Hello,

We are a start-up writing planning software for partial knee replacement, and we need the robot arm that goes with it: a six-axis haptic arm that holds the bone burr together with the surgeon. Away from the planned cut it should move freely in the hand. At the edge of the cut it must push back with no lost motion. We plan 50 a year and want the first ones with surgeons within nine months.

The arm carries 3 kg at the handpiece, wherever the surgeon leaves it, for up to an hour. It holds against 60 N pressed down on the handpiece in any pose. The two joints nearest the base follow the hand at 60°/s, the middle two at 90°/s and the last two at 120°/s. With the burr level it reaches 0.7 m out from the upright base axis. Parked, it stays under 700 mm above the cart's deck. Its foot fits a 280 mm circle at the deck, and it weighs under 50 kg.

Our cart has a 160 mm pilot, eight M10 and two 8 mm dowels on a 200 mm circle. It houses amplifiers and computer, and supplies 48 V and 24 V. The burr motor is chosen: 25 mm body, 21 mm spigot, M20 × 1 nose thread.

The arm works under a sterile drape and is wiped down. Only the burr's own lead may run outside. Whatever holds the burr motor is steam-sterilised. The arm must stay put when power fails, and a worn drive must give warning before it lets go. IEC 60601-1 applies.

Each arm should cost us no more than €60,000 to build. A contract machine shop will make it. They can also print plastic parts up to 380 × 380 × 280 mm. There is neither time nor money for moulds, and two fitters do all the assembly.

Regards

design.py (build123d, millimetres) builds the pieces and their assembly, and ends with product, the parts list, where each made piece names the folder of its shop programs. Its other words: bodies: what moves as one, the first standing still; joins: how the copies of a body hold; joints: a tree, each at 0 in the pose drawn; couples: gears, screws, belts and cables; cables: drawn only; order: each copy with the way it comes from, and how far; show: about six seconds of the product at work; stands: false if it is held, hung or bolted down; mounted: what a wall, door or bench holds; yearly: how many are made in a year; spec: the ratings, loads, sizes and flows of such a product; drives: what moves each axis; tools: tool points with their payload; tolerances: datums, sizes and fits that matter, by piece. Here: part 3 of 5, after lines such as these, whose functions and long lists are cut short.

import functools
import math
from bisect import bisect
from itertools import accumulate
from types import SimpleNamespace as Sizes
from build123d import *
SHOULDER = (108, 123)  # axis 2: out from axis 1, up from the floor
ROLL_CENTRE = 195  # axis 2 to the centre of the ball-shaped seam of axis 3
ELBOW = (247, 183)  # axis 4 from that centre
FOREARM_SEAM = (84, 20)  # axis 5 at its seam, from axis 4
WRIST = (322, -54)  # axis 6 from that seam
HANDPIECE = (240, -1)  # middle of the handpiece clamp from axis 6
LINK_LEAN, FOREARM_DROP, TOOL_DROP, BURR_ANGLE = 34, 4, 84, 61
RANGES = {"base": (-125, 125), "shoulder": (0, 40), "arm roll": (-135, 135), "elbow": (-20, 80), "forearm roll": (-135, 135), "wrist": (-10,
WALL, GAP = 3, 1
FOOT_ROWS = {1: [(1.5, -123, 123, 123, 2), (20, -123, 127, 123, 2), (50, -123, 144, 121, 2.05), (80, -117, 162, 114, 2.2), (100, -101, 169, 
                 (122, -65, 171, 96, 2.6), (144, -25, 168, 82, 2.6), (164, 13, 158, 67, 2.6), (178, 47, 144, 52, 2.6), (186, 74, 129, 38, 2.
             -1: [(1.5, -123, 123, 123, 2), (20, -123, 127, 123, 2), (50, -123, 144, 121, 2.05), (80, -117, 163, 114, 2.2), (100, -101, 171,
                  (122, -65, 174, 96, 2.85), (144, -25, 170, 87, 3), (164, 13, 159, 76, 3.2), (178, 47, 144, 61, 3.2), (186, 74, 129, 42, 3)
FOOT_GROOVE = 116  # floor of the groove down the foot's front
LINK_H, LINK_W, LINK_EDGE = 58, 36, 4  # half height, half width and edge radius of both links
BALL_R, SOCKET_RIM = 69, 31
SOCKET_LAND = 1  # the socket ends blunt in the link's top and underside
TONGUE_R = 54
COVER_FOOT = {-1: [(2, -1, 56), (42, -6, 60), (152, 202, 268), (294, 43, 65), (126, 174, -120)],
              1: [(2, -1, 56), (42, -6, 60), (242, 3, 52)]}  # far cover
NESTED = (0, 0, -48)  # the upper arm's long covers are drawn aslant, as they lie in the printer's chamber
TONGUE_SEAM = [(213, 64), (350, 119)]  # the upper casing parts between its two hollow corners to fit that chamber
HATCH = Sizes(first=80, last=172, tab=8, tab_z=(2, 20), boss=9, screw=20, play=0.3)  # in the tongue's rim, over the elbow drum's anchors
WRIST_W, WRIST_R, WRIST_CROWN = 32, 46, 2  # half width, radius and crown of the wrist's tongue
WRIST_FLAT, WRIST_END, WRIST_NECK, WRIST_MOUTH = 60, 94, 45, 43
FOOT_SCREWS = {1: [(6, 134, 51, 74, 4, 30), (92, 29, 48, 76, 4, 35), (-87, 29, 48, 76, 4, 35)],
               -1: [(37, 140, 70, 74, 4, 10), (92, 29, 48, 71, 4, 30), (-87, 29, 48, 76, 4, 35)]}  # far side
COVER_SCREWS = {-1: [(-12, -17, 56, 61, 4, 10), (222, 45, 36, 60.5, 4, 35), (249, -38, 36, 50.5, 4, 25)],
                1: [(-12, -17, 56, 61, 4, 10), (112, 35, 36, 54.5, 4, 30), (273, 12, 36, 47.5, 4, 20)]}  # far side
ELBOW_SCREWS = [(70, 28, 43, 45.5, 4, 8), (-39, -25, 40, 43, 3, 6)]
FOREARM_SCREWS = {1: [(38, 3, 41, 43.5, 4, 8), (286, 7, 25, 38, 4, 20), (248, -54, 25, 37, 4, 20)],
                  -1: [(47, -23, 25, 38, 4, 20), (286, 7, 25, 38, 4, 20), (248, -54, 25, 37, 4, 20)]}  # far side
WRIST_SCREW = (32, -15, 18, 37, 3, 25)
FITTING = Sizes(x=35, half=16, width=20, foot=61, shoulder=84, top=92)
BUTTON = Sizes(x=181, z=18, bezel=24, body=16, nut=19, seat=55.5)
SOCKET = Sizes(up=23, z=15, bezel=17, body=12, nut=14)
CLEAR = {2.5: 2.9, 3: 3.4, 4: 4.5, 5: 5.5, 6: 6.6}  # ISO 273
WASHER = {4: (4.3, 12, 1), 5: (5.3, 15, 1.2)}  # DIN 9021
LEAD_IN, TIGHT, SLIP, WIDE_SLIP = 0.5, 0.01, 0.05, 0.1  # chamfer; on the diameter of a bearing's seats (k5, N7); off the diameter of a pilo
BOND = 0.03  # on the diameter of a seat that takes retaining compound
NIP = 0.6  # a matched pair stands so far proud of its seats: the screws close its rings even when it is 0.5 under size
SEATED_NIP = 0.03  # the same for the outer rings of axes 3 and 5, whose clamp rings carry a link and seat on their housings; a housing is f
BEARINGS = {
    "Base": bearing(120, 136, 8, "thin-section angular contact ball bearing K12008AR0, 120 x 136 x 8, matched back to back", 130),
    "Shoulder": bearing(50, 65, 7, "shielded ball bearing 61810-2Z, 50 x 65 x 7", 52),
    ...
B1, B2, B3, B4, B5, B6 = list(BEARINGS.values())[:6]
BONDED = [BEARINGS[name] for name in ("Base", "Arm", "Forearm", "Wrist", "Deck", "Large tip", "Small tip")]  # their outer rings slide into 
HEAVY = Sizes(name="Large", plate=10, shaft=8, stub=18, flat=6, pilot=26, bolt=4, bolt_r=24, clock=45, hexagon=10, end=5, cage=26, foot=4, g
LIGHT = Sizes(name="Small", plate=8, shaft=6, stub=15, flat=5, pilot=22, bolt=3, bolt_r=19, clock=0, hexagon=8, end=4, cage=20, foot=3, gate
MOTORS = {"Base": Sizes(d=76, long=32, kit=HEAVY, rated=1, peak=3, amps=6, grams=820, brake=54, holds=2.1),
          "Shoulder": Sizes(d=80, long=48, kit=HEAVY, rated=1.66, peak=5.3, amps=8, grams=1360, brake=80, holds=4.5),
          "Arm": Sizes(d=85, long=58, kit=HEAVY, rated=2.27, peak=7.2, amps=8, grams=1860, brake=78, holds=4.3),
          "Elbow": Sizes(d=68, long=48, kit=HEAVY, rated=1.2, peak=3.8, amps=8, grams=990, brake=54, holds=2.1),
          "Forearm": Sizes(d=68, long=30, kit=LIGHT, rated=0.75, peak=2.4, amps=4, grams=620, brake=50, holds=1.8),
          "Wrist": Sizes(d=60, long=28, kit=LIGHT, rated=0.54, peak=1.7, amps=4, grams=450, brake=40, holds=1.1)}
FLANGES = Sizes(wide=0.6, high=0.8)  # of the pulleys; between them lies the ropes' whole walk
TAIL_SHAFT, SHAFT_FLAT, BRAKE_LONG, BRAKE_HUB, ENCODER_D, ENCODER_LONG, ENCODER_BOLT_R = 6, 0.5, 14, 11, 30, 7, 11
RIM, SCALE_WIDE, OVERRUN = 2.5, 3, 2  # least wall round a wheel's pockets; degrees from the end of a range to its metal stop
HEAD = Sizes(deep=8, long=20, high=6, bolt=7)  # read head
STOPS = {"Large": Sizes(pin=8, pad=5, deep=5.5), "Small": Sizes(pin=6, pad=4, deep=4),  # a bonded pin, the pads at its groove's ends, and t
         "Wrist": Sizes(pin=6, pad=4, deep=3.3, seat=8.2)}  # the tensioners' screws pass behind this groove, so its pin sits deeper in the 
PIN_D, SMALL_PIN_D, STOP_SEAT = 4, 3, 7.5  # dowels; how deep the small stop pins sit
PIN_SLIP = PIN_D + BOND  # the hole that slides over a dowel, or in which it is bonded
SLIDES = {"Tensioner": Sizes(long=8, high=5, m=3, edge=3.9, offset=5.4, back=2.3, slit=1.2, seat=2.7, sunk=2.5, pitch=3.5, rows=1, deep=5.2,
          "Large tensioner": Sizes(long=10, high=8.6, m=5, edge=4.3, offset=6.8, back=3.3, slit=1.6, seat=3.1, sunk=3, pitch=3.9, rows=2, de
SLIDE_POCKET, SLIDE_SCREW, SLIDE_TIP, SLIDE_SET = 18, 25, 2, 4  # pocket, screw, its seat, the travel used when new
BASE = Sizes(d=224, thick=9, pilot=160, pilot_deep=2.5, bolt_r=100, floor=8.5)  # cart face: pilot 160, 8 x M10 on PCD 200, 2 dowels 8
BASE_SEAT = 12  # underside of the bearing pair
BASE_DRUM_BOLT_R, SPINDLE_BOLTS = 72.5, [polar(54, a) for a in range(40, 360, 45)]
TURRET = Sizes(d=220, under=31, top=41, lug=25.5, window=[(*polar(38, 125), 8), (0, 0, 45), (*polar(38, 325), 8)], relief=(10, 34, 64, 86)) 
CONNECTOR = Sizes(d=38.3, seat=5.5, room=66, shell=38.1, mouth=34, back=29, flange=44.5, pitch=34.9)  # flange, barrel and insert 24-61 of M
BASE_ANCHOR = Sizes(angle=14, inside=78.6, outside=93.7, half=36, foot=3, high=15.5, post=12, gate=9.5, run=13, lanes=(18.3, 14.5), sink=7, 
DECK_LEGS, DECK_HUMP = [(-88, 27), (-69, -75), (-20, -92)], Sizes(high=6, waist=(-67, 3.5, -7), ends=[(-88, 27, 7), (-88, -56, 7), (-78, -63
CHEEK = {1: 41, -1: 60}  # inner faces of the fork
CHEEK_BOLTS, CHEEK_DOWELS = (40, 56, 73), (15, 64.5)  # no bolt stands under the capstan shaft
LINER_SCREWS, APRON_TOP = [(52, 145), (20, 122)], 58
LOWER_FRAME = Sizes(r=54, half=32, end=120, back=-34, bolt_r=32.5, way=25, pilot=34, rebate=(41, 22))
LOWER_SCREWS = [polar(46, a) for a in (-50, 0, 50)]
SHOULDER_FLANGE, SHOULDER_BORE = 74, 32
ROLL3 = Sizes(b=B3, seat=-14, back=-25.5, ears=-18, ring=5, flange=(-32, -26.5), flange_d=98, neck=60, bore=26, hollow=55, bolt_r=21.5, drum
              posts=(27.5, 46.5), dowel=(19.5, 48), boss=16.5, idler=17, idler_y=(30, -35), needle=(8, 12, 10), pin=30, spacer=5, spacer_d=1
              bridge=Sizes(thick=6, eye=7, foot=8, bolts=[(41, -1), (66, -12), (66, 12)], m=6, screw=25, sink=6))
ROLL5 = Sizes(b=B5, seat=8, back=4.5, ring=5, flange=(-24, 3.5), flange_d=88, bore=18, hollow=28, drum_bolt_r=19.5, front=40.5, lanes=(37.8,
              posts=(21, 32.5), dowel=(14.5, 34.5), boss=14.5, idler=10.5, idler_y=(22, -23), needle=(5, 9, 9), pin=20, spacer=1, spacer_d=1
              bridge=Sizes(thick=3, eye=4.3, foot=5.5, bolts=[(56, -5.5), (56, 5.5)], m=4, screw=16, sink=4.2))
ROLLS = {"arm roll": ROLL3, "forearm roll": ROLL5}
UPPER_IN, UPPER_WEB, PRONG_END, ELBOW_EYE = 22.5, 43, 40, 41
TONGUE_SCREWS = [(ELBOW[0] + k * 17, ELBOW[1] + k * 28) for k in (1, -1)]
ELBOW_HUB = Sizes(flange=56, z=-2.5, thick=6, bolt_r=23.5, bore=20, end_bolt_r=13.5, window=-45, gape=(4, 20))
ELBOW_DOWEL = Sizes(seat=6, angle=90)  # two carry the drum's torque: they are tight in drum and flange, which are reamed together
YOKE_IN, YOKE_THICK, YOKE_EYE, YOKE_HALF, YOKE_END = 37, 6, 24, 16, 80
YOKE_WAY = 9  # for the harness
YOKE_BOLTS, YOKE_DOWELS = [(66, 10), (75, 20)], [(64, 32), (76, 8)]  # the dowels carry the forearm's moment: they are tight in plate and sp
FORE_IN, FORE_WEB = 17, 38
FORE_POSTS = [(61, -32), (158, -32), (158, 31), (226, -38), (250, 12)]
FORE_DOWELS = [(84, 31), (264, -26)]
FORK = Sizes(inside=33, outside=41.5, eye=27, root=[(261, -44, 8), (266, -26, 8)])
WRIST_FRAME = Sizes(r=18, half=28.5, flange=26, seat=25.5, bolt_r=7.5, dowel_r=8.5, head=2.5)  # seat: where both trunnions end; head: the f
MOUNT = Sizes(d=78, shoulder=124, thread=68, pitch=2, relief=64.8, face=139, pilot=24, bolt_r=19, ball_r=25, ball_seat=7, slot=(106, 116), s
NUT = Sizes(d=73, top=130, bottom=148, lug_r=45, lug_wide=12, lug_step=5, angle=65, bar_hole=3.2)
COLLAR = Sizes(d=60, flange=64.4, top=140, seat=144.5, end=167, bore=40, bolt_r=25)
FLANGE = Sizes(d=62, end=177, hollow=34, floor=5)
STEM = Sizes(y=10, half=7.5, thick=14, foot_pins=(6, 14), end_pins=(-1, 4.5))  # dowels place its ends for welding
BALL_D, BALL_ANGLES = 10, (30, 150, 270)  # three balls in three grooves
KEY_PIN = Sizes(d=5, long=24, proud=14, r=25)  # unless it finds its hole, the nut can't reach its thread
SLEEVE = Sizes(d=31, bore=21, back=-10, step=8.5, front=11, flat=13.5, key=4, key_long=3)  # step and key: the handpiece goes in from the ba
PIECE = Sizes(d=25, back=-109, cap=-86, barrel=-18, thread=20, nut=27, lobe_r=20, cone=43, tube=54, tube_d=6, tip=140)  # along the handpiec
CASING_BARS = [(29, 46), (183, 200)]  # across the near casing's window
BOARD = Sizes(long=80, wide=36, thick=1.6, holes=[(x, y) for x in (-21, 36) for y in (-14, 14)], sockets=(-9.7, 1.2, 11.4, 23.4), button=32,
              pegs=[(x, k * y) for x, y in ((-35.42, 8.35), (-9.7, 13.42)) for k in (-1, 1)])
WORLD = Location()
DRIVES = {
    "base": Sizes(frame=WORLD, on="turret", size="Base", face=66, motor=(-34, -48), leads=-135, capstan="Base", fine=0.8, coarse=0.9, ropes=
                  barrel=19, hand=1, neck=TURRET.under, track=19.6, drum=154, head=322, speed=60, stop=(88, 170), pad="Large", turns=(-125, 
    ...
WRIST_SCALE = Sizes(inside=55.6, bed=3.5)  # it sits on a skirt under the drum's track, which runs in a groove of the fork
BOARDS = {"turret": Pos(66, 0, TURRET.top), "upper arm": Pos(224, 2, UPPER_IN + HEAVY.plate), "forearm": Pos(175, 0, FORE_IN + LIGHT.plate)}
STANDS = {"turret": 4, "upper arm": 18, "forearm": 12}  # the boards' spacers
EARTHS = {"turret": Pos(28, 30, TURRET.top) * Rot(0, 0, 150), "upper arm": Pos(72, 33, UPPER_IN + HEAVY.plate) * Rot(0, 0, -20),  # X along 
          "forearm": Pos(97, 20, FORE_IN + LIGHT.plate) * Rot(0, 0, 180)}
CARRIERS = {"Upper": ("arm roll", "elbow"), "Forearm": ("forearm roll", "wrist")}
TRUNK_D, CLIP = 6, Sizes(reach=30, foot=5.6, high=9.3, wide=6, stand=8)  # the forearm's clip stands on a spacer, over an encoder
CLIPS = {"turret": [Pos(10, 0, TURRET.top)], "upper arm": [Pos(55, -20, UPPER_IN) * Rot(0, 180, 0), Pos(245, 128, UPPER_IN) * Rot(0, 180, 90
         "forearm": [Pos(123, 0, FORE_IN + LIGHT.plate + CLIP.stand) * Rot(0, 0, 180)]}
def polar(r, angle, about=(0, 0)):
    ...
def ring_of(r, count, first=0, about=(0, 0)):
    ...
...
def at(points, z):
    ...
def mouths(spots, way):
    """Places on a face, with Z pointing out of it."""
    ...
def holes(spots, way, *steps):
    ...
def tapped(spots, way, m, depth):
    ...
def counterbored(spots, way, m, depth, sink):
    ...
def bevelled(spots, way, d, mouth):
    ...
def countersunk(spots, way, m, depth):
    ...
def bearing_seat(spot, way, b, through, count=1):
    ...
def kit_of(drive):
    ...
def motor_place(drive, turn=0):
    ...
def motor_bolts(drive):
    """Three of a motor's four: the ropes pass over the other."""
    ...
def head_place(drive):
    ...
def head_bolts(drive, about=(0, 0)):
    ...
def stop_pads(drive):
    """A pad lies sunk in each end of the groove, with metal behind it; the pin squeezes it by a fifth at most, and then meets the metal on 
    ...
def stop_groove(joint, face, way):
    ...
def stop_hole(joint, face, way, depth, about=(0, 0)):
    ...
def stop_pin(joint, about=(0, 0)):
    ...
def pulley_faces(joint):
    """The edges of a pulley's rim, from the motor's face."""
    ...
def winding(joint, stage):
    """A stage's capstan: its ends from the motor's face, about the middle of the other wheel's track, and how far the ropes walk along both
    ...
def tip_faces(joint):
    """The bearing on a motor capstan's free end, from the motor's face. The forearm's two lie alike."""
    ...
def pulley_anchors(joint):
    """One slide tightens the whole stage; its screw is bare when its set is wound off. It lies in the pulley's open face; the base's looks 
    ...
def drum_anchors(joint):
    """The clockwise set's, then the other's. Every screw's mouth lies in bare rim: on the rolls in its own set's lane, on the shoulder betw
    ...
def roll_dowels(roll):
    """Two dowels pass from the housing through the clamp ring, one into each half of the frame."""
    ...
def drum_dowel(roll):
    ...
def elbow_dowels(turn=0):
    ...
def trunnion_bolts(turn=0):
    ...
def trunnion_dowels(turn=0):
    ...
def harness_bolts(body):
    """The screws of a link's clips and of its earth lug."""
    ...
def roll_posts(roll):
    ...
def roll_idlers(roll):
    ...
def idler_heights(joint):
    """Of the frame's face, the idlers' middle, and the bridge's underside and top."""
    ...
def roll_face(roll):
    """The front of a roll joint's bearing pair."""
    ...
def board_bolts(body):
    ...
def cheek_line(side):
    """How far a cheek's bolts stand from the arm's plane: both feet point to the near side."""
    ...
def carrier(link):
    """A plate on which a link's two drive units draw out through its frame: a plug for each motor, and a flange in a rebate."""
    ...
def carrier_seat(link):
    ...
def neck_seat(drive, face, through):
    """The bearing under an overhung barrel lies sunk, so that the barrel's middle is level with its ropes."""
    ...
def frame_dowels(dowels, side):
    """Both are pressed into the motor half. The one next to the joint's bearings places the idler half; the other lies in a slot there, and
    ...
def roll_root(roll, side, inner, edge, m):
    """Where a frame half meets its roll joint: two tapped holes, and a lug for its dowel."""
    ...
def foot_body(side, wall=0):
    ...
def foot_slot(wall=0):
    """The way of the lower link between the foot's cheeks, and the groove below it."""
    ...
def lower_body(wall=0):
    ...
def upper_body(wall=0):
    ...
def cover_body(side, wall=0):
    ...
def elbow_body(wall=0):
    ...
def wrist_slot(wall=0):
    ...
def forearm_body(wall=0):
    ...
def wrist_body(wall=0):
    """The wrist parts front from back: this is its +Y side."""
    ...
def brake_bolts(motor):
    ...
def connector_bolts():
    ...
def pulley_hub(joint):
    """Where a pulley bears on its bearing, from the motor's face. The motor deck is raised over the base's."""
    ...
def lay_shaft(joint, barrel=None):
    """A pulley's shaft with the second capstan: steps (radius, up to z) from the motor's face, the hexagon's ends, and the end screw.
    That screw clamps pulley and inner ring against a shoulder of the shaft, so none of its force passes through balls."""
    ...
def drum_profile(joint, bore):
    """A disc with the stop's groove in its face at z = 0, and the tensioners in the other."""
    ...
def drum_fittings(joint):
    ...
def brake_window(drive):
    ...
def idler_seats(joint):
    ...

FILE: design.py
def elbow_shaft_profile():
    h, end, shoulder = ELBOW_HUB, YOKE_IN + 1, B4.shoulder - SLIP / 2
    pilot = (B4.d - 1 - SLIP) / 2
    return [(h.bore / 2, -end, LEAD_IN), (pilot, -end, 0.3), (pilot, 2 - end), (B4.seat, 3 - end), (B4.seat, -UPPER_IN), (shoulder, -UPPER_IN, 0.3), (shoulder, h.z), (h.flange / 2, h.z, 0.3),
            (h.flange / 2, h.z + h.thick, 0.3), (shoulder, h.z + h.thick), (shoulder, UPPER_IN, 0.3), (B4.seat, UPPER_IN), (B4.seat, end - 3), (pilot, end - 2), (pilot, end, 0.3), (h.bore / 2, end, LEAD_IN)]


def make_elbow_shaft():
    h = ELBOW_HUB
    with BuildPart() as part:
        turned(elbow_shaft_profile())
        holes(at(ring_of(h.bolt_r, 6, -h.window), h.z), DOWN, (4, h.thick))
        holes(at(elbow_dowels(-h.window), h.z), DOWN, (PIN_D, h.thick))
        for side in (1, -1):
            tapped(at(ring_of(h.end_bolt_r, 6), side * (YOKE_IN + 1)), (0, 0, side), 4, 8.5)
        pocket(oblong(3, 30, -30, 30), *h.gape)  # the harness enters here
    return part.part


def make_elbow_drum():
    with BuildPart() as part:
        turned(drum_profile("elbow", 2 * B4.shoulder))
        drum_fittings("elbow")
        counterbored(at(ring_of(ELBOW_HUB.bolt_r, 6), 0), DOWN, 4, 20, 4.5)
        holes(at(elbow_dowels(), DRIVES["elbow"].thick), UP, (PIN_D, ELBOW_DOWEL.seat + 0.5))
    return part.part


def yoke_eye_bolts():
    return ring_of(ELBOW_HUB.end_bolt_r, 6, FOREARM_DROP - LINK_LEAN - ELBOW_HUB.window)


def make_yoke_plate(side):
    inner, outer, outward, half = side * YOKE_IN, side * (YOKE_IN + YOKE_THICK), (0, 0, side), YOKE_HALF - SLIP
    y, (big, small) = FOREARM_SEAM[1], ELBOW_SCREWS
    with BuildPart() as part:
        pad(outline([(0, 0, YOKE_EYE), (56, y - half - 10, -10), (YOKE_END, y - half, 0), (YOKE_END, y + half, 0), (40, y + half, 0), (0, 0, YOKE_EYE), (*small[:2], 4)]), inner, outer)
        pocket(Rot(0, 0, math.degrees(math.atan2(small[1], small[0]))) * oblong(YOKE_EYE, 60, -30, 30), side * small[2], outer)
        holes([(0, 0, inner)], (0, 0, -side), (B4.d - 1, 1), (ELBOW_HUB.bore - 3, YOKE_THICK))
        countersunk(at([*yoke_eye_bolts(), *YOKE_BOLTS], outer), outward, 4, YOKE_THICK)
        holes(at(YOKE_DOWELS, outer), outward, (PIN_D, YOKE_THICK))
        for x, y_, base, _, m, _ in ELBOW_SCREWS:
            holes([(x, y_, side * base)], outward, (m, YOKE_THICK))
        if side < 0:
            pocket(slot((50, y), (63, y), YOKE_WAY), inner, outer)
    return part.part


# ---- Axis 5 and the forearm
def forearm_spindle_profile():
    r, (back, front), end = ROLL5, ROLL5.flange, roll_face(ROLL5) - NIP
    return [(r.hollow / 2, back, LEAD_IN), (r.flange_d / 2, back, LEAD_IN), (r.flange_d / 2, front, LEAD_IN), (B5.shoulder, front), (B5.shoulder, r.seat), (B5.seat, r.seat), (B5.seat, end, LEAD_IN),
            (r.hollow / 2, end, LEAD_IN)]


def make_forearm_spindle():
    r, (back, front) = ROLL5, ROLL5.flange
    with BuildPart() as part:
        turned(forearm_spindle_profile())
        for side in (1, -1):  # beds of the yoke plates
            pocket(oblong(*sorted((side * YOKE_IN, side * 50)), -YOKE_HALF, YOKE_HALF), back, front)
            bolts, pins = ([(side * YOKE_IN, y - FOREARM_SEAM[1], x - FOREARM_SEAM[0]) for x, y in spots] for spots in (YOKE_BOLTS, YOKE_DOWELS))
            tapped(bolts, (side, 0, 0), 4, 7.5)
            holes(pins, (side, 0, 0), (PIN_D, 6.5))
        pocket(oblong(0, 50, -YOKE_WAY / 2, YOKE_WAY / 2), back, back + YOKE_WAY + 1)
        counterbored(at(ring_of(r.drum_bolt_r, 4, 45), back), DOWN, 4, 50, 7.5)
        holes(at(drum_dowel(r), roll_face(r) - NIP), UP, (PIN_D, 6.5))
        stop_groove("forearm roll", front, UP)
    return part.part


def forearm_housing_profile():
    r, face = ROLL5, roll_face(ROLL5) - SEATED_NIP
    return [(B5.lip / 2, r.back), (r.flange_d / 2, r.back, LEAD_IN), (r.flange_d / 2, face, LEAD_IN), (B5.bonded / 2, face, LEAD_IN), (B5.bonded / 2, r.seat), (B5.lip / 2, r.seat)]


def make_forearm_housing():
    with BuildPart() as part:
        turned(forearm_housing_profile())
        counterbored(at(roll_posts(ROLL5), ROLL5.back), DOWN, 4, 20, 4.5)
        holes(at(roll_dowels(ROLL5), roll_face(ROLL5) - SEATED_NIP), UP, (SMALL_PIN_D, 6.5))
        stop_hole("forearm roll", ROLL5.back, DOWN, STOP_SEAT + 0.5)
    return part.part


def make_forearm_clamp_ring():
    r, top, (z, y, horn, *_) = ROLL5, roll_face(ROLL5) + ROLL5.ring, FOREARM_SCREWS[1][0]
    with BuildPart() as part:
        pad(disc(r.flange_d) - disc(B5.lip), roll_face(r), top)
        pad(oblong(-horn, 7 - horn, y - 6, y + 6, 1), top, z + 6)  # carries the near shell's first screw
        holes([(-horn, y, z)], (-1, 0, 0), (4, 7))
        holes(at(roll_posts(r), top), UP, (CLEAR[4], r.ring))
        holes(at(roll_dowels(r), top), UP, (SMALL_PIN_D, r.ring))
        holes(at(head_bolts(DRIVES["forearm roll"]), top), UP, (2.5, r.ring))
    return part.part


def fork_prong(inset=0):
    return outline([FORK.root[0], (*WRIST, FORK.eye), FORK.root[1]], inset)


def wrist_scale_bed():
    """Across the near prong, for the wrist drum's skirt and its read head."""
    return disc(DRIVES["wrist"].drum + 2 * HEAD.deep + 8, WRIST) - disc(WRIST_SCALE.inside - 1.2, WRIST)


def make_forearm_frame(side):
    inner, outer, inward, outward = side * FORE_IN, side * (FORE_IN + LIGHT.plate), (0, 0, -side), (0, 0, side)
    roll, wrist, root, small, tip = DRIVES["forearm roll"], DRIVES["wrist"], roll_face(ROLL5) + ROLL5.ring, BEARINGS["Small"], side * FORK.outside
    _, high, low = (s[:2] for s in FOREARM_SCREWS[side])
    belly = (*roll.motor, FORE_WEB + 3)
    web = outline([(root, -FORE_WEB, 0), belly, (190, -FORE_WEB - 30, -30), (*low, 4.5), (268, low[1] - 4.5, 0), (*WRIST, -53), (*high, 4.5), (190, FORE_WEB - 40, 40), belly, (root, FORE_WEB, 0)])
    with BuildPart() as part:
        pad(web, inner, outer)
        pocket(oblong(0, ROLL5.front + 0.7, -28, 28, 3.5), inner, outer)
        pad(outline([*FORK.root, (*wrist.lay, 16)] if side > 0 else FORK.root), outer, tip)
        pad(fork_prong() & web, outer, tip)
        pad(fork_prong(), side * FORK.inside, tip)
        pad(outline([(*FORE_POSTS[0], 5.5), (*roll.motor, FORE_WEB + 2), (*FORE_POSTS[1], 5.5), (146, -27, -7), (*roll.motor, 2.5 - FORE_WEB), (73, -26.5, -7)]), 0, inner)
        pad(outline([(*FORE_POSTS[2], 5.5), (169.5, 24.5, -7), (190, -7, -40), (238, 8, -7), (*FORE_POSTS[4], 5.5), (190, -7, 44.5)]), 0, inner)
        for post in (FORE_POSTS[3], *FORE_DOWELS):
            pad(disc(11, post), 0, inner)
        frame_dowels(FORE_DOWELS, side)
        roll_root(ROLL5, side, inner, FORE_WEB, 4)
        bearing_seat((*WRIST, tip), outward, B6, 10)
        holes([(x, y, outer) for x, y, *_ in FOREARM_SCREWS[side][side > 0:]], outward, (4, LIGHT.plate))
        if side < 0:
            carrier_seat("Forearm")
            for drive in (roll, wrist):
                bearing_seat((*drive.lay, outer), outward, small, LIGHT.plate)
            tapped(at(FORE_POSTS, 0), inward, 4, 11)
        else:
            pad(disc(2 * ROLL5.boss, roll.lay), roll.neck - 7.5, inner)
            neck_seat(roll, outer, 7.5)
            neck_seat(wrist, tip, 25)
            for window in (brake_window(roll), brake_window(wrist), slot((76, -22.5), (94, -20), 11)):
                pocket(window, inner, outer)
            counterbored(at(FORE_POSTS, outer), outward, 4, outer, 4.5)
            idler_seats("forearm roll")
            holes([*board_bolts("forearm"), *at(harness_bolts("forearm"), outer)], outward, (3, LIGHT.plate))
            pocket(wrist_scale_bed(), tip - WRIST_SCALE.bed, tip)
            holes(at(head_bolts(wrist, WRIST), tip), outward, (2.5, tip - FORK.inside))
            stop_hole("wrist", tip, outward, tip - FORK.inside, WRIST)
    return part.part


# ---- Axis 6: the wrist frame hangs between two trunnions, which are screwed hard onto it; the near one is the drum itself, and is dowelled
def trunnion():
    """Corners from its end in the frame to its shoulder on the bearing's inner ring; only the ring's own width is a press fit."""
    pilot, ring = (B6.d - SLIP) / 2, FORK.outside - B6.w
    return [(0, WRIST_FRAME.seat), (pilot, WRIST_FRAME.seat, LEAD_IN), (pilot, ring - 1), (B6.seat, ring), (B6.seat, FORK.outside), (B6.shoulder, FORK.outside)]


def wrist_shaft_profile():
    end = FORK.outside + WRIST_FRAME.head
    return [*trunnion(), (B6.shoulder, end, LEAD_IN), (0, end)]

def make_wrist_shaft():
    with BuildPart() as part:
        turned(wrist_shaft_profile())
        holes(at(trunnion_bolts(), WRIST_FRAME.seat), DOWN, (CLEAR[5], 30))
    return part.part


def wrist_drum_profile():
    thick, r = DRIVES["wrist"].thick, DRIVES["wrist"].drum / 2
    return [*((x, z - FORK.outside - GAP, *edge) for x, z, *edge in trunnion()), (B6.shoulder, 0), (WRIST_SCALE.inside / 2, 0), (WRIST_SCALE.inside / 2, -SCALE_WIDE), (r, -SCALE_WIDE, 0.3),
            (r, thick, 1.5), (0, thick)]


def make_wrist_drum():
    with BuildPart() as part:
        turned(wrist_drum_profile())
        drum_fittings("wrist")
        counterbored(at(trunnion_bolts(FOREARM_DROP - TOOL_DROP), DRIVES["wrist"].thick), UP, 5, 30, 5.5)
        holes(at(trunnion_dowels(FOREARM_DROP - TOOL_DROP), WRIST_FRAME.seat - FORK.outside - GAP), DOWN, (PIN_SLIP, 6.5))
    return part.part


def make_wrist_frame():
    f, (x, z, *_) = WRIST_FRAME, WRIST_SCREW
    with BuildPart() as part:
        pad(outline([(0, 0, f.r), (56, -f.r - 20, -20), (78, 4 - f.flange, 4), (WRIST_END, -f.flange, 0), (WRIST_END, f.flange, 0), (78, f.flange - 4, 4), (56, f.r + 20, -20)]), -f.half, f.half)
        pocket(outline([(50, 0, 12.5), (62, 0, 13)]), -f.half, f.half)
        holes(at(trunnion_dowels(), f.seat), UP, (PIN_D, 6.5))
        for side in (1, -1):
            holes([(0, 0, side * f.half)], (0, 0, side), (B6.d, f.half - f.seat))
            bevelled([(0, 0, side * f.half)], (0, 0, side), B6.d, B6.d + 2 * LEAD_IN)
            tapped(at(trunnion_bolts(), side * f.seat), (0, 0, side), 5, 13)
            tapped([(x, side * f.r, -side * z)], (0, side, 0), 3, 7.5)
        holes([(WRIST_END, 0, 0)], (1, 0, 0), (MOUNT.pilot, 3.5))
        tapped([(WRIST_END, y, -z) for z, y in ring_of(MOUNT.bolt_r, 3, 90)], (1, 0, 0), 6, 13)
    return part.part


# ---- Coupling and tool
def tool_mount_profile():
    m, pilot = MOUNT, (MOUNT.pilot - SLIP) / 2
    return [(m.bore / 2, WRIST_END - 3, LEAD_IN), (pilot, WRIST_END - 3, LEAD_IN), (pilot, WRIST_END), (m.d / 2, WRIST_END, LEAD_IN), (m.d / 2, m.shoulder, 1.5), (m.relief / 2, m.shoulder),
            (m.relief / 2, m.shoulder + 2 * m.pitch), (m.thread / 2, m.shoulder + 2 * m.pitch), (m.thread / 2, m.face, 1.3), (m.bore / 2, m.face, LEAD_IN)]


def make_tool_mount():
    m = MOUNT
    with BuildPart() as part:
        turned(tool_mount_profile())
        pocket(oblong(-m.slot_long / 2, m.slot_long / 2, *m.slot, 3.5), m.slot_floor, m.d, Plane.YZ)
        counterbored(at(ring_of(m.bolt_r, 3, 90 - m.slot_angle), m.face), UP, 6, m.face - WRIST_END, 16)
        holes(at(ring_of(m.ball_r, 3, 30 - m.slot_angle), m.face), UP, (BALL_D + SLIP, m.ball_seat))
        holes([(*polar(KEY_PIN.r, -m.slot_angle), m.face)], UP, (KEY_PIN.d, KEY_PIN.long - KEY_PIN.proud))
        holes(at(ring_of(25, 3, 150 - m.slot_angle)[1:], WRIST_END), DOWN, (m.hollow, m.shoulder - WRIST_END - 4))  # lighten it
    return part.part


def coupling_nut_profile(outside):
    relief = MOUNT.thread / 2 + 0.3
    return [(MOUNT.thread / 2, NUT.top), (outside, NUT.top), (outside, NUT.bottom), (COLLAR.d / 2 + 0.2, NUT.bottom), (COLLAR.d / 2 + 0.2, COLLAR.seat), (relief, COLLAR.seat),
            (relief, COLLAR.seat - 2 * MOUNT.pitch), (MOUNT.thread / 2, COLLAR.seat - 2 * MOUNT.pitch)]


def lobed(r, tip, wide, count, root):
    """A circle with round-ended lobes, filleted to it."""
    along = math.sqrt((r + root + 0.05) ** 2 - (wide / 2 + root) ** 2)
    lobe = [(along, -wide / 2 - root, -root), (tip - wide / 2, 0, wide / 2), (along, wide / 2 + root, -root), (0, 0, r)]
    return outline([(*tuple(Vector(x, y).rotate(Axis.Z, k * 360 / count))[:2], q) for k in range(count) for x, y, q in lobe])


def make_coupling_nut():
    """Its fine thread is hard-anodised, and runs on the mount's nickel."""
    middle = (NUT.top + NUT.bottom) / 2
    with BuildPart() as part:
        turned(coupling_nut_profile(NUT.lug_r + 1))
        pad(lobed(NUT.d / 2, NUT.lug_r, NUT.lug_wide, 2, 3.5), NUT.top, NUT.bottom, mode=Mode.INTERSECT)
        pocket(oblong(-NUT.lug_r - 1, 0, -15, 15) - disc(NUT.d + 1), NUT.top, NUT.top + NUT.lug_step)
        holes([(NUT.lug_r - 5, NUT.lug_wide, middle)], (0, 1, 0), (NUT.bar_hole, 2 * NUT.lug_wide))  # for a tommy bar
    return part.part


def tool_collar_profile():
    c = COLLAR
    return [(c.bore / 2, c.top), (c.flange / 2, c.top, LEAD_IN), (c.flange / 2, c.seat), (c.d / 2, c.seat), (c.d / 2, c.end, LEAD_IN), (c.bore / 2, c.end, LEAD_IN)]


def groove_depth():
    return MOUNT.face - MOUNT.ball_seat + BALL_D / 2 * (1 + math.sqrt(2)) - COLLAR.top


def make_tool_collar():
    """It is washed and steamed with the tool, so it has no closed room: the key pin's slot lies open to the bore, and epoxy fills the joint with the flange and the screws' seats."""
    c, deep = COLLAR, groove_depth()
    with BuildPart() as part:
        turned(tool_collar_profile())
        for angle in BALL_ANGLES:
            pocket(polygon([(-deep, c.top), (deep, c.top), (0, c.top + deep)]), 0, c.flange, Plane.YZ.rotated((0, 0, angle)))
        counterbored(at(ring_of(c.bolt_r, 3, 90), c.top), DOWN, 4, c.end - c.top, 7)
        pocket(slot((0, 0), (KEY_PIN.r, 0), CLEAR[KEY_PIN.d]), c.top, c.top + KEY_PIN.proud)
    return part.part


def tool_flange_profile():
    pilot = (COLLAR.bore - WIDE_SLIP) / 2
    return [(0, COLLAR.end - 2), (pilot, COLLAR.end - 2, LEAD_IN), (pilot, COLLAR.end), (FLANGE.d / 2, COLLAR.end, LEAD_IN), (FLANGE.d / 2, FLANGE.end, 1.5), (0, FLANGE.end)]


def make_tool_flange():
    with BuildPart() as part:
        turned(tool_flange_profile())
        tapped(at(ring_of(COLLAR.bolt_r, 3, 90), COLLAR.end), DOWN, 4, 6.2)
        pocket(disc(FLANGE.hollow), COLLAR.end - 2, FLANGE.end - FLANGE.floor)
        holes([(0, y, FLANGE.end) for y in STEM.foot_pins], UP, (SMALL_PIN_D, FLANGE.floor))
    return part.part


def stem_end_pins():
    """Mouths of the holes in the stem's slanted end, and the way out of them."""
    return [tuple((Pos(*HANDPIECE) * Rot(0, 0, BURR_ANGLE) * Pos(z, SLEEVE.flat)).position) for z in STEM.end_pins], (*polar(1, BURR_ANGLE - 90), 0)


def make_tool_stem():
    s, top = STEM, FLANGE.end
    back, front = (tuple((Pos(*HANDPIECE) * Rot(0, 0, BURR_ANGLE) * Pos(z, SLEEVE.flat)).position)[:2] for z in (-4, SLEEVE.front - 1))
    with BuildPart() as part:
        pad(outline([(top, s.y + s.half + 2, 0), (top, s.y - s.half - 9, 0), (top + 2, s.y - s.half - 9, 0), (top + 18, s.y - s.half - 14, -14), (*back, 0), (*front, 0),
                     (top + 12, s.y + s.half + 20, -20)]), -s.thick / 2, s.thick / 2)
        holes([(top + 36, s.y - 1, s.thick / 2)], UP, (2, 2))  # check point for the tracked probe
        holes([(top, y, 0) for y in s.foot_pins], (-1, 0, 0), (SMALL_PIN_D, 4))
        holes(*stem_end_pins(), (SMALL_PIN_D, 4))
    return part.part


def handpiece_sleeve_profile(bore=SLEEVE.bore):
    s, lip = SLEEVE, PIECE.thread / 2 + 0.1
    return [(bore / 2, s.back + LEAD_IN + (s.bore - bore) / 2), (s.bore / 2 + LEAD_IN, s.back), (s.d / 2, s.back, 2), (s.d / 2, s.front, 1), (lip, s.front), (lip, s.step), (bore / 2, s.step)]


def make_handpiece_sleeve():
    with BuildPart() as part:
        turned(handpiece_sleeve_profile())
        pocket(oblong(-20, 20, SLEEVE.flat, 20), SLEEVE.back, SLEEVE.front)
        pocket(oblong(0, SLEEVE.d, -SLEEVE.key / 2, SLEEVE.key / 2), SLEEVE.back, SLEEVE.back + SLEEVE.key_long + 0.3)
        holes([(0, SLEEVE.flat, z) for z in STEM.end_pins], (0, 1, 0), (SMALL_PIN_D, 5))
    return part.part


def handpiece_nut_profile(outside):
    return [(PIECE.thread / 2, SLEEVE.front), (12, SLEEVE.front), (12, SLEEVE.front + 2), (outside, SLEEVE.front + 2), (outside, PIECE.nut), (PIECE.thread / 2, PIECE.nut)]


def make_handpiece_nut():
    with BuildPart() as part:
        turned(handpiece_nut_profile(PIECE.lobe_r + 1))
        pad(lobed(12.5, PIECE.lobe_r, 8, 4, 2.5), SLEEVE.front, PIECE.nut, mode=Mode.INTERSECT)
    return part.part


def fitting_outline(play=0):
    """A stepped post with a waist that lies in both elbow shells and is bonded to the far one."""
    f = FITTING
    half = [(f.half - 1, f.foot + 1, 1), (f.half - 1, f.foot + 2.5, 1), (f.half - 1.5, f.foot + 6.2, -2.6), (f.half - 1, f.foot + 9.9, 1), (f.half - 2, f.shoulder - 2, 2),
            (f.half - 4, f.shoulder + 2.6, -2.6), (f.half - 8.6, f.top - 2, 2)]
    return outline([*((f.x + x, y, r) for x, y, r in half), *((f.x - x, y, r) for x, y, r in half[::-1])], -play)


def make_elbow_fitting():
    with BuildPart() as part:
        pad(fitting_outline(), -FITTING.width / 2, FITTING.width / 2)
        tapped([(FITTING.x + 1, FITTING.top, 0)], (0, 1, 0), 6, 12)
    return part.part


# ---- Covers, each drawn on +Z and mirrored to its side
def hollow(body, room, screws, plane=Plane.XY, keep=()):
    """A shell with a boss and a recess for each of its screws."""
    posts = [plane * Pos(x, y, base) * Solid.make_cylinder(1.5 * m + 0.5, 90) for x, y, base, _, m, _ in screws]
    add(body)
    add(room.cut(*posts, *keep), mode=Mode.SUBTRACT)
    for x, y, base, seat, m, _ in screws:
        pocket(disc(CLEAR[m], (x, y)), base, seat, plane)
        pocket(disc(2.25 * m, (x, y)), seat, seat + 60, plane)


def on_side(side):
    if side < 0:
        mirror(about=Plane.XY, mode=Mode.REPLACE)


def make_foot_cover(side):
    with BuildPart() as part:
        hollow(foot_body(side), foot_body(side, WALL), FOOT_SCREWS[side])
        pocket(foot_slot(WALL + 0.3), -5, LINK_W + GAP)
        pocket(disc(2 * (math.hypot(BASE_ANCHOR.outside, BASE_ANCHOR.half) + GAP)), 0, TURRET.lug, Plane.ZX)  # the low bosses pass over the base anchor
        on_side(side)
    return part.part


def make_fork_liner(side):
    cheek = LINK_W + GAP
    with BuildPart() as part:
        pad(foot_slot(WALL) - oblong(0, 230, -10, APRON_TOP), cheek - 2, cheek + WALL)
        add(foot_body(side, WALL + 1), mode=Mode.INTERSECT)
        add(foot_body(side) & Solid.extrude((Pos(0, 0, -5) * foot_slot(WALL)).face(), (0, 0, cheek + 4.7)))
        pocket(foot_slot(), -5, cheek)
        pocket(disc(B2.d + 6 if side > 0 else DRIVES["shoulder"].drum + 4, SHOULDER), 0, 50)
        for spot in LINER_SCREWS:
            pad(disc(8, spot), cheek + WALL, CHEEK[side])
        countersunk(at(LINER_SCREWS, cheek), DOWN, 3, CHEEK[side] - cheek)
        pocket(oblong(0, 230, -10, APRON_TOP), -5, 50)
        on_side(side)
    return part.part


def make_foot_apron():
    """The floor of the foot's groove, with the tool socket; it draws out forward, and the turret's board after it."""
    (x, z, y, *_), half, back = FOOT_SCREWS[1][1], LINK_W + GAP - 0.3, FOOT_GROOVE - WALL
    ear = [(x - 6, y - WALL), (x + 11, y - WALL), (back, half - 7), (back, half - 2), (x + 12.5, y), (x - 6, y)]
    with BuildPart() as part:
        pad(oblong(back, FOOT_GROOVE, -half, half), FOOT_ROWS[1][0][0], APRON_TOP - 0.3)
        for side in (1, -1):
            pad(polygon([(u, side * v) for u, v in ear]), TURRET.lug, z + 5)
            holes([(x, side * y, z)], (0, side, 0), (CLEAR[4], WALL))
        holes([(FOOT_GROOVE, SOCKET.z, SOCKET.up)], (1, 0, 0), (SOCKET.body + 0.4, WALL))
    return part.part


def make_lower_casing():
    rim = math.sqrt((BALL_R + 1.5 * GAP) ** 2 - (LINK_H - SOCKET_LAND) ** 2)
    with BuildPart() as part:
        add(lower_body())
        add(lower_body(WALL), mode=Mode.SUBTRACT)
        for spot in LOWER_SCREWS:
            pad(disc(11, spot), LOWER_FRAME.half, LINK_W - WALL)
        holes([(0, 0, LINK_W)], UP, (SHOULDER_FLANGE + 2, WALL))
        holes([(ROLL_CENTRE, 0, 0)], (1, 0, 0), (ROLL3.neck + 1, 80))
        pocket(disc(2 * rim, (ROLL_CENTRE, 0)), -LINK_H, LINK_H, Plane.XZ)
        countersunk(at(LOWER_SCREWS, LINK_W), UP, 3, 5)
    return part.part


def tongue_side(gap):
    (x0, y0), (x1, y1) = TONGUE_SEAM
    return polygon([(x0, y0 + gap), (x1, y1 + gap), (x1, 260), (x0 - 50, 260), (x0 - 50, y0 + 30)])


def hatch_sector(first, last, outside, inside):
    return Pos(*ELBOW) * ((disc(2 * outside) - disc(2 * inside)) & polygon([(0, 0), *(polar(2 * outside, a) for a in (first, (first + last) / 2, last))]))


def hatch_screws(r):
    return [(ELBOW[0], ELBOW[1] + r, side * (UPPER_IN + HEAVY.plate / 2)) for side in (1, -1)]


def make_elbow_hatch():
    """With the elbow shells off, the elbow's ropes are hooked and tightened through it. A tab holds one end under the casings, and two screws the other to the frames."""
    h, inside, half = HATCH, TONGUE_R - WALL, LINK_W - WALL - HATCH.play
    with BuildPart() as part:
        for x, y, z in hatch_screws(0):
            pad(disc(h.boss, (x, z)), -y - ELBOW_EYE + 1, -y - inside - 1, Plane.XZ)
        pocket(disc(2 * ELBOW_EYE, ELBOW), -half, half)
        pad(hatch_sector(h.first + h.play, h.last - h.play, TONGUE_R, inside), -half, half)
        pad(hatch_sector(h.last - h.tab, h.last + h.tab, inside + 1, inside - 2) - hatch_sector(h.last - 1, h.last + 2 * h.tab, TONGUE_R, inside - h.play), *h.tab_z)
        countersunk(hatch_screws(TONGUE_R), (0, 1, 0), 3, TONGUE_R - ELBOW_EYE + 1)
    return part.part


def make_tongue_casing(side):
    with BuildPart() as part:
        add(upper_body())
        add(upper_body(WALL), mode=Mode.SUBTRACT)
        pad(tongue_side(0.15), -1, LINK_W + 1, mode=Mode.INTERSECT)
        for spot in TONGUE_SCREWS:
            pad(disc(10, spot), UPPER_IN + HEAVY.plate, LINK_W - WALL)
        countersunk(at(TONGUE_SCREWS, LINK_W), UP, 3, 5)
        holes([(*ELBOW, LINK_W)], UP, (B4.d + 3, WALL))
        pocket(hatch_sector(HATCH.first, HATCH.last, TONGUE_R + 1, TONGUE_R - WALL - 1), -1, LINK_W - WALL)
        on_side(side)
    return part.part


def make_upper_casing(side):
    frame, screws = UPPER_IN + HEAVY.plate, [s[:2] for s in COVER_SCREWS[side][1:]]
    window = outline(COVER_FOOT[side], WALL - 1.5)
    for spot, way in zip(screws, (110, -70) if side < 0 else (90, 0)):  # tabs that the curved cover's screws clamp
        window -= slot(spot, polar(60, way, spot), 15)
    if side < 0:
        window = Sketch(window.cut(tongue_side(-7), *(oblong(*bar, -90, 90) for bar in CASING_BARS)).faces())
    with BuildPart() as part:
        add(upper_body())
        add(upper_body(WALL), mode=Mode.SUBTRACT)
        pocket(window, frame, LINK_W)
        pocket(tongue_side(-0.15), -1, LINK_W + 1)
        for spot in screws:
            pad(disc(10, spot), frame, LINK_W - WALL)
        holes(at(screws, LINK_W), UP, (CLEAR[4], 5))
        holes([(-40, 0, 0)], (1, 0, 0), (ROLL3.neck + 3, 40))
        if side > 0:
            pad(disc(BUTTON.bezel, (BUTTON.x, BUTTON.z)), WALL - BUTTON.seat, 1 - BUTTON.seat, Plane.XZ)
            holes([(BUTTON.x, BUTTON.seat + 4, BUTTON.z)], (0, 1, 0), (BUTTON.body + 0.4, 10), (BUTTON.bezel + 0.6, 4))
        on_side(side)
        add(part.part, rotation=NESTED, mode=Mode.REPLACE)
    return part.part


def make_curved_cover(side):
    with BuildPart() as part:
        hollow(cover_body(side), cover_body(side, WALL), COVER_SCREWS[side])
        on_side(side)
        add(part.part, rotation=NESTED, mode=Mode.REPLACE)
    return part.part


def make_elbow_shell(side):
    f = FITTING
    block = Solid.make_box(2 * f.half + 8, 20, f.width / 2 + 8, Plane((f.x - f.half - 4, f.foot - 3, -5)))
    with BuildPart() as part:
        hollow(elbow_body(), elbow_body(WALL), ELBOW_SCREWS, keep=[block])
        pocket(oblong(30, 62, FOREARM_SEAM[1] - YOKE_HALF - 1, FOREARM_SEAM[1] + YOKE_HALF + 1), -1, YOKE_IN)  # passes the yoke plate
        pocket(fitting_outline(0.3), -1, f.width / 2 + (0.3 if side > 0 else BOND))
        on_side(side)
    return part.part


def make_forearm_shell(side):
    drive, roll, top = DRIVES["wrist"], DRIVES["forearm roll"], FORK.inside + WALL
    cheek = Solid.extrude(Pos(0, 0, WRIST_W - 2) * wrist_slot(WALL - 1), (0, 0, top - WRIST_W + 2))
    with BuildPart() as part:
        hollow(forearm_body(), forearm_body(WALL), FOREARM_SCREWS[side], keep=[cheek])
        pocket(fork_prong(-1), -1, top)
        if side > 0:  # passes the drum and its cable
            pocket(outline([(*drive.lay, drive.barrel / 2 + 2), (*WRIST, drive.drum / 2 + 2)]), -1, top)
            pocket(disc(drive.drum, WRIST), top, FORK.outside + 1.5 * GAP + drive.thick)
            pocket(disc(drive.barrel + 4, drive.lay), top, drive.face + winding("wrist", "drum").ends[1] + GAP)
        else:
            pocket(disc(roll.pulley + 2 * (FLANGES.high + GAP), roll.lay), top, GAP / 2 - roll.face - pulley_faces("forearm roll")[1])
        on_side(side)
    return part.part


def make_wrist_shell():
    with BuildPart() as part:
        hollow(wrist_body(), wrist_body(WALL), [WRIST_SCREW], Plane((0, 0, 0), x_dir=(1, 0, 0), z_dir=(0, 1, 0)))
        pocket(disc(B6.d + 1), -50, 50)
    return part.part


def make_junction_board():
    with BuildPart() as part:
        pad(oblong(-BOARD.long / 2, BOARD.long / 2, -BOARD.wide / 2, BOARD.wide / 2), 0, BOARD.thick)
        holes(at(BOARD.holes, BOARD.thick), UP, (3.2, BOARD.thick))
        holes(at(BOARD.pegs, BOARD.thick), UP, (3, BOARD.thick))
    return part.part


# ---- Putting it together: each call places copies on a body and gives the step that brings them there
PLACES, BODIES, JOINS, JOINTS, COUPLES, MOTOR_DRIVES = {}, {"base": []}, [], [], [], []
SIDE = {1: "Near", -1: "Far"}


def point(frame, *xyz):
    return [round(v, 4) for v in (frame * Pos(*xyz)).position]


def heading(frame, way=UP):
    return [round(v, 6) for v in (frame * Pos(*way)).position - frame.position]


def copies(piece, body, *places):
    known = PLACES.setdefault(piece, [])
    names = [f"{piece}-{len(known) + k + 1}" for k in range(len(places))]
    known += places
    BODIES.setdefault(body, []).extend(names)
    return names


def last(piece):
    return f"{piece}-{len(PLACES[piece])}"


def step(names, frame, way=UP, travel=60):
    return {"put": names, "from": heading(frame, way), "travel": travel}


def put(piece, body, place, way=UP, travel=60, join=None):
    names = copies(piece, body, place)
    if join:
        JOINS.append([names[0], *join])
    return step(names, place, way, travel)


def screws(piece, body, frame, spots, way=UP, travel=60):
    return step(copies(piece, body, *(frame * m for m in mouths(spots, way))), frame, way, travel)


def dowels(piece, body, frame, spots, way, into, join="press"):
    fitted = screws(piece, body, frame, spots, way, 35)
    JOINS.extend([name, into, join] for name in fitted["put"])
    return fitted


def through_dowels(*placing, through):
    """They are tight in every piece that they pass."""
    fitted = dowels(*placing)
    JOINS.extend([name, copy, "press"] for name in fitted["put"] for copy in through)
    return fitted


def bonded(*placing):
    return dowels(*placing, join="glue")


def group(name, steps, frame, way=UP, travel=120):
    return [{"group": name, "steps": steps}, step(["@" + name], frame, way, travel)]


def fit_bearing(name, place, housing, shaft, way=UP):
    """housing, shaft: body and copy."""
    rings = [*copies(f"{name} bearing outer ring", housing[0], place), *copies(f"{name} bearing inner ring", shaft[0], place)]
    JOINS.extend([[rings[0], housing[1], "glue" if BEARINGS[name] in BONDED else "press"], [rings[1], shaft[1], "press"]])
    return step(rings, place, way, 40)


def hinge(name, on, moves, place, way=UP):
    JOINTS.append({"name": name, "type": "hinge", "on": on, "moves": moves, "at": point(place, 0, 0, 0), "axis": heading(place, way),
                   **({"range": RANGES[name]} if name in RANGES else {})})


def lay_place(joint):
    return DRIVES[joint].frame * Pos(*DRIVES[joint].lay, DRIVES[joint].face)


def lay_name(joint):
    return f"{joint.capitalize()} capstan shaft"


def lay_bearing(joint, z, housing, way, name=None):
    drive = DRIVES[joint]
    return fit_bearing(name or kit_of(drive).name, drive.frame * Pos(*drive.lay, z), (drive.on, housing), (f"{joint} pulley", lay_name(joint) + "-1"), way)


def neck_bearings(joint, housing):
    name = kit_of(DRIVES[joint]).name + " neck"
    return [lay_bearing(joint, DRIVES[joint].neck - k * BEARINGS[name].w, housing, UP, name) for k in range(DRIVES[joint].necks, 0, -1)]


def put_lay_shaft(joint, way):
    return put(lay_name(joint), f"{joint} pulley", lay_place(joint), way, 140)


PULLEYS = {"base": "Base pulley", "shoulder": "Shoulder pulley", "arm roll": "Arm roll pulley", "elbow": "Elbow pulley", "forearm roll": "Forearm pulley", "wrist": "Wrist pulley"}
CAGES = {"shoulder": "Shoulder cage", "arm roll": "Arm roll cage", "elbow": "Elbow cage", "forearm roll": "Forearm cage", "wrist": "Forearm cage"}


def put_pulley(joint, way=DOWN):
    drive, body, place = DRIVES[joint], f"{joint} pulley", lay_place(joint)
    steps = [put(PULLEYS[joint], body, place, join=(lay_name(joint) + "-1", "glue")), *tensioners(body, place, pulley_anchors(joint))]
    drive.pulley_copy = last(PULLEYS[joint])
    return group(f"{joint} pulley unit", steps, place, way, 40)


def end_screw(joint):
    m = lay_shaft(joint).screw
    seat = lay_place(joint) * (Pos(0, 0, pulley_hub(joint) + BEARINGS["Deck"].w) if joint == "base" else Pos(0, 0, pulley_faces(joint)[1]) * FLIP)
    return [put(f"Washer M{m}", f"{joint} pulley", seat, UP, 20), put(f"Button screw M{m}x10", f"{joint} pulley", seat * Pos(0, 0, WASHER[m][2]), UP, 25)]


def put_tip_bearing(joint, housing):
    drive = DRIVES[joint]
    place = drive.frame * motor_place(drive) * Pos(0, 0, tip_faces(joint)[1])
    return fit_bearing(kit_of(drive).name + " tip", place, (drive.on, housing), (f"{joint} rotor", f"{drive.capstan} capstan-1"), DOWN)


def drive_unit(joint):
    """Motor, capstan, brake and encoder are built on the bench, then screwed to their plate through the cage. The tip bearing is pressed onto the bare capstan,
    so that no force passes through the motor, and slides into the cage or, on axis 1, into the turret."""
    drive = DRIVES[joint]
    motor, kit, rotor = MOTORS[drive.size], kit_of(drive), f"{joint} rotor"
    face = drive.frame * motor_place(drive, drive.leads)
    brake, encoder = face * Pos(0, 0, motor.long), face * Pos(0, 0, motor.long + BRAKE_LONG)
    drive.by = [*copies(f"{drive.size} motor stator", drive.on, face), *copies(f"{drive.size} motor rotor", rotor, face)]
    cage = put(CAGES[joint], drive.on, drive.frame * motor_place(drive), DOWN, 45) if joint in CAGES else None
    pressed = [put(f"{drive.capstan} capstan", rotor, face, join=(drive.by[1], "glue")), put_tip_bearing(joint, last(CAGES.get(joint, "Turret")))]
    capstan = group(f"{joint} capstan unit", pressed, face, DOWN, 30)
    on_bench, in_plate = ([], capstan) if joint == "shoulder" else (capstan, [])  # the shoulder's tip bearing doesn't pass its pulley
    steps = [step(drive.by, face), *on_bench,
             put(f"{drive.size} brake disc", rotor, brake, UP, 30, (drive.by[1], "glue")), put(f"{drive.size} brake", drive.on, brake, UP, 30),
             screws("Screw M3x16", drive.on, brake, at(brake_bolts(motor), BRAKE_LONG - 3.3)),
             put("Encoder disc", rotor, encoder, UP, 20, (drive.by[1], "glue")), put("Encoder", drive.on, encoder, UP, 20),
             screws("Screw M2.5x8", drive.on, encoder, at(ring_of(ENCODER_BOLT_R, 2, 90), ENCODER_LONG - 3))]
    drive.capstan_copy = last(f"{drive.capstan} capstan")
    unit, plate = group(f"{joint} drive unit", steps, face, UP, 70), drive.face - kit.plate
    if joint == "base":
        return [*unit, screws("Screw M4x12", drive.on, drive.frame, at(motor_bolts(drive), plate + kit.bolt + 0.3), DOWN, 30)]
    return [*unit, *in_plate, cage, screws(f"Screw M{kit.bolt}x{kit.cage_screw}", drive.on, drive.frame, at(motor_bolts(drive), plate - kit.foot), DOWN, 50)]


def motor_carrier(link):
    c, first = carrier(link), DRIVES[CARRIERS[link][0]]
    units = [fitted for joint in CARRIERS[link] for fitted in drive_unit(joint)]
    return [*group(f"{first.on} motors", [put(f"{link} motor carrier", first.on, first.frame), *units], first.frame, DOWN),
            screws(f"Sunk screw M{c.kit.bolt}x{c.kit.plate}", first.on, first.frame, at(c.bolts, c.outer), DOWN)]


def read_head(joint, plate, way=UP):
    place = DRIVES[joint].head_at = plate * head_place(DRIVES[joint]) * (FLIP if way == DOWN else Pos())
    return [put("Read head", DRIVES[joint].on, place, UP, 25), screws("Screw M2.5x8", DRIVES[joint].on, place, [(0, k * HEAD.bolt, HEAD.high - 2.6) for k in (-1, 1)], UP, 25)]


def tensioners(body, frame, anchors, wheel=None):
    """Every slide lies with its slits toward its pocket's mouth."""
    steps = []
    for a in anchors:
        s, pocket_at = SLIDES[a.name], frame * a.axis
        place = pocket_at * Pos(0 if a.fixed else SLIDE_SET, 0) * (Pos() if a.opens > 0 else Pos(s.long, 0) * Rot(0, 180, 0))
        steps += [put(a.name, body, place, (0, 1, 0) if a.window else UP, 25, a.fixed and (wheel, "glue"))]
        steps += [] if a.fixed else [screws(f"Set screw M{s.m}x{SLIDE_SCREW}", body, pocket_at, [(SLIDE_SCREW - SLIDE_TIP, -s.offset, 0)], (1, 0, 0))]
    return steps


def pads(joint, body, frame, face, way, into):
    drive = DRIVES[joint]
    return bonded(f"{drive.pad} stop pad", body, frame, at(stop_pads(drive), face - way[2] * STOPS[drive.pad].deep), way, into)


def clips(body, frame):
    """A link's cable clips, and the lug that earths it."""
    steps, stand = [], CLIP.stand * (body == "forearm")
    for clip in CLIPS[body]:
        steps += [screws(f"Spacer {stand}", body, frame * clip, [(0, CLIP.reach, -stand)], UP, 20)] if stand else []
        steps += [put("Cable clip", body, frame * clip, UP, 30), screws(f"Button screw M3x{20 if stand else 10}", body, frame * clip, [(0, CLIP.reach, CLIP.foot)])]
    return [*steps, put("Earth lug", body, frame * EARTHS[body], UP, 30), put("Button screw M3x6", body, frame * EARTHS[body] * Pos(0, 0, 0.8))]


def dressed_drum(joint, body, place):
    """The shoulder's slide comes later, through the rim, with its ropes already hooked in."""
    name, scale = f"{joint.capitalize()} drum", place * Pos(0, 0, -SCALE_WIDE * (joint == "wrist"))
    return [put(name, body, place), put(f"Scale {DRIVES[joint].drum}", body, scale, DOWN, 30, (name + "-1", "glue")),
            *tensioners(body, place, [a for a in drum_anchors(joint) if not a.window], name + "-1"), pads(joint, body, place, 0, DOWN, name + "-1")]


def dressed_roll_drum(joint, roll, name, body, place):
    return [put(name, body, place), put(f"Scale {DRIVES[joint].drum}", body, place * Pos(0, 0, roll_face(roll) + roll.ring + GAP), DOWN, 20, (name + "-1", "glue")),
            *tensioners(body, place, drum_anchors(joint)), dowels("Dowel 4x12", body, place, at(drum_dowel(roll), roll_face(roll) + 6), DOWN, name + "-1"),
            put(f"{kit_of(DRIVES[joint]).name} cable bush", body, place * Pos(0, 0, roll.front), UP, 20, (name + "-1", "glue"))]


def housing_dowels(roll, body, place, housing):
    return dowels("Dowel 3x16", body, place, at(roll_dowels(roll), roll_face(roll) - 5.5), UP, housing)


def idlers(joint, frame):
    drive, roll, size, z = DRIVES[joint], ROLLS[joint], kit_of(DRIVES[joint]).name, idler_heights(joint)
    steps = [dowels(f"Hard pin {roll.needle[0]}x{roll.pin}", drive.on, drive.frame, at(roll_idlers(roll), z.top - roll.pin), UP, frame)]
    for which, spot in zip(("upper", "lower"), roll_idlers(roll)):
        name, place = f"{joint} {which} idler", drive.frame * Pos(*spot, z.middle)
        sheave = [put(f"{size} idler", name, place), put(f"{size} needle bearing", name, place, UP, 20, (last(f"{size} idler"), "press"))]
        steps += [put(f"{size} idler spacer", drive.on, drive.frame * Pos(*spot, z.plate), UP, 30), *group(name + " unit", sheave, place, UP, 30)]
        hinge(name, drive.on, name, place)
        COUPLES.append({"follows": name, "drive": f"{joint} pulley", "between": [last(f"{size} idler"), lay_name(joint) + "-1"], "belt": f"{joint.capitalize()} drum cable-1"})
    JOINS.extend([pin, f"{size} idler bridge-1", "glue"] for pin in steps[0]["put"])
    return [*steps, put(f"{size} idler bridge", drive.on, drive.frame, UP, 30),
            screws(f"Screw M{roll.bridge.m}x{roll.bridge.screw}", drive.on, drive.frame, at(roll.bridge.bolts, z.top - roll.bridge.sink))]


def wind(joint):
    drive = DRIVES[joint]
    return [{"put": copies(f"{joint.capitalize()} {stage} cable", drive.on, drive.frame), "in_place": "wound"} for stage in ("drum", "motor")]

def board(body, frame):
    place, stand = frame * BOARDS[body], STANDS[body]
    spacer, screw = {"turret": ("Board spacer", 10), "upper arm": (f"Spacer {stand}", 25), "forearm": (f"Spacer {stand}", 20)}[body]
    return [screws(spacer, body, place, at(BOARD.holes, 0), UP, 20), put("Junction board", body, place * Pos(0, 0, stand), UP, 25),
            screws(f"Button screw M3x{screw}", body, place, at(BOARD.holes, stand + BOARD.thick), UP, 30)]


def cover(piece, body, frame, side, fixings=()):
    way, place = (0, 0, side), frame * Rot(*NESTED).inverse() if body == "upper arm" else frame
    return [step(copies(piece, body, place), frame, way, 140), *(screws(f"Cover screw M{m}x{length}", body, frame, [(x, y, side * seat)], way) for x, y, _, seat, m, length in fixings)]


def panel_part(piece, body, place):
    return [put(piece, body, place, UP, 30), put(f"{piece} nut", body, place, DOWN, 30)]


def cheek_dowels(side):
    """The far cheek's are pressed into the bare turret. The near cheek slides on along axis 2, so its dowels follow it, and are bonded."""
    return dowels("Dowel 4x20", "turret", WORLD, [(x, -cheek_line(side), TURRET.top - 8) for x in CHEEK_DOWELS], UP, "Turret-1", "glue" if side > 0 else "press")


def build_base():
    """All that is pressed into the turret or onto its capstan shaft goes in while the turret is still off the base, and open to an anvil."""
    drive, clamp = DRIVES["base"], BASE_SEAT + 2 * B1.w
    bearing_unit = [put("Base drum", "base", WORLD), put(f"Scale {drive.drum}", "base", Pos(0, 0, TURRET.under - GAP - SCALE_WIDE), UP, 20, ("Base drum-1", "glue")),
                    *(fit_bearing("Base", Pos(0, 0, z), ("base", "Base drum-1"), ("turret", "Base spindle-1"), DOWN) for z in (clamp - B1.w, BASE_SEAT)),
                    put("Base spindle", "turret", WORLD, DOWN)]
    turret = [put("Turret", "turret", WORLD), cheek_dowels(-1), lay_bearing("base", TURRET.under, "Turret-1", DOWN), put_lay_shaft("base", DOWN), *read_head("base", Pos(0, 0, TURRET.under), DOWN),
              bonded("Stop pin 8x36", "turret", WORLD, [(*stop_pin("base"), TURRET.top - 36)], UP, "Turret-1"),
              *put_pulley("base", UP), lay_bearing("base", drive.face + pulley_hub("base"), "Motor deck-1", UP, "Deck"), *end_screw("base")]
    block = Rot(0, 0, BASE_ANCHOR.angle)
    return [put("Base plate", "base", WORLD), pads("base", "base", WORLD, BASE.thick, UP, "Base plate-1"), put("Base connector", "base", WORLD, DOWN),
            screws("Button screw M3x6", "base", WORLD, at(connector_bolts(), CONNECTOR.seat - 3), DOWN),
            *group("base anchor unit", [put("Base anchor", "base", block), *tensioners("base", block, drum_anchors("base"))], WORLD),
            screws("Screw M4x16", "base", block, at(BASE_ANCHOR.bolts, BASE.thick + BASE_ANCHOR.high - BASE_ANCHOR.sink)),
            *group("base bearing unit", bearing_unit, WORLD),
            screws("Screw M4x12", "base", WORLD, at(ring_of(BASE_DRUM_BOLT_R, 8), BASE.pilot_deep + 4.2), DOWN),
            *group("turret plate", turret, WORLD), screws("Screw M5x16", "turret", WORLD, at(SPINDLE_BOLTS, TURRET.top - 5.5)),
            *group("base drive", [put("Motor deck", "turret", WORLD), *drive_unit("base")], WORLD),
            screws("Screw M5x30", "turret", WORLD, at(DECK_LEGS, drive.face - 3)), *wind("base"), *board("turret", WORLD), *clips("turret", WORLD)]
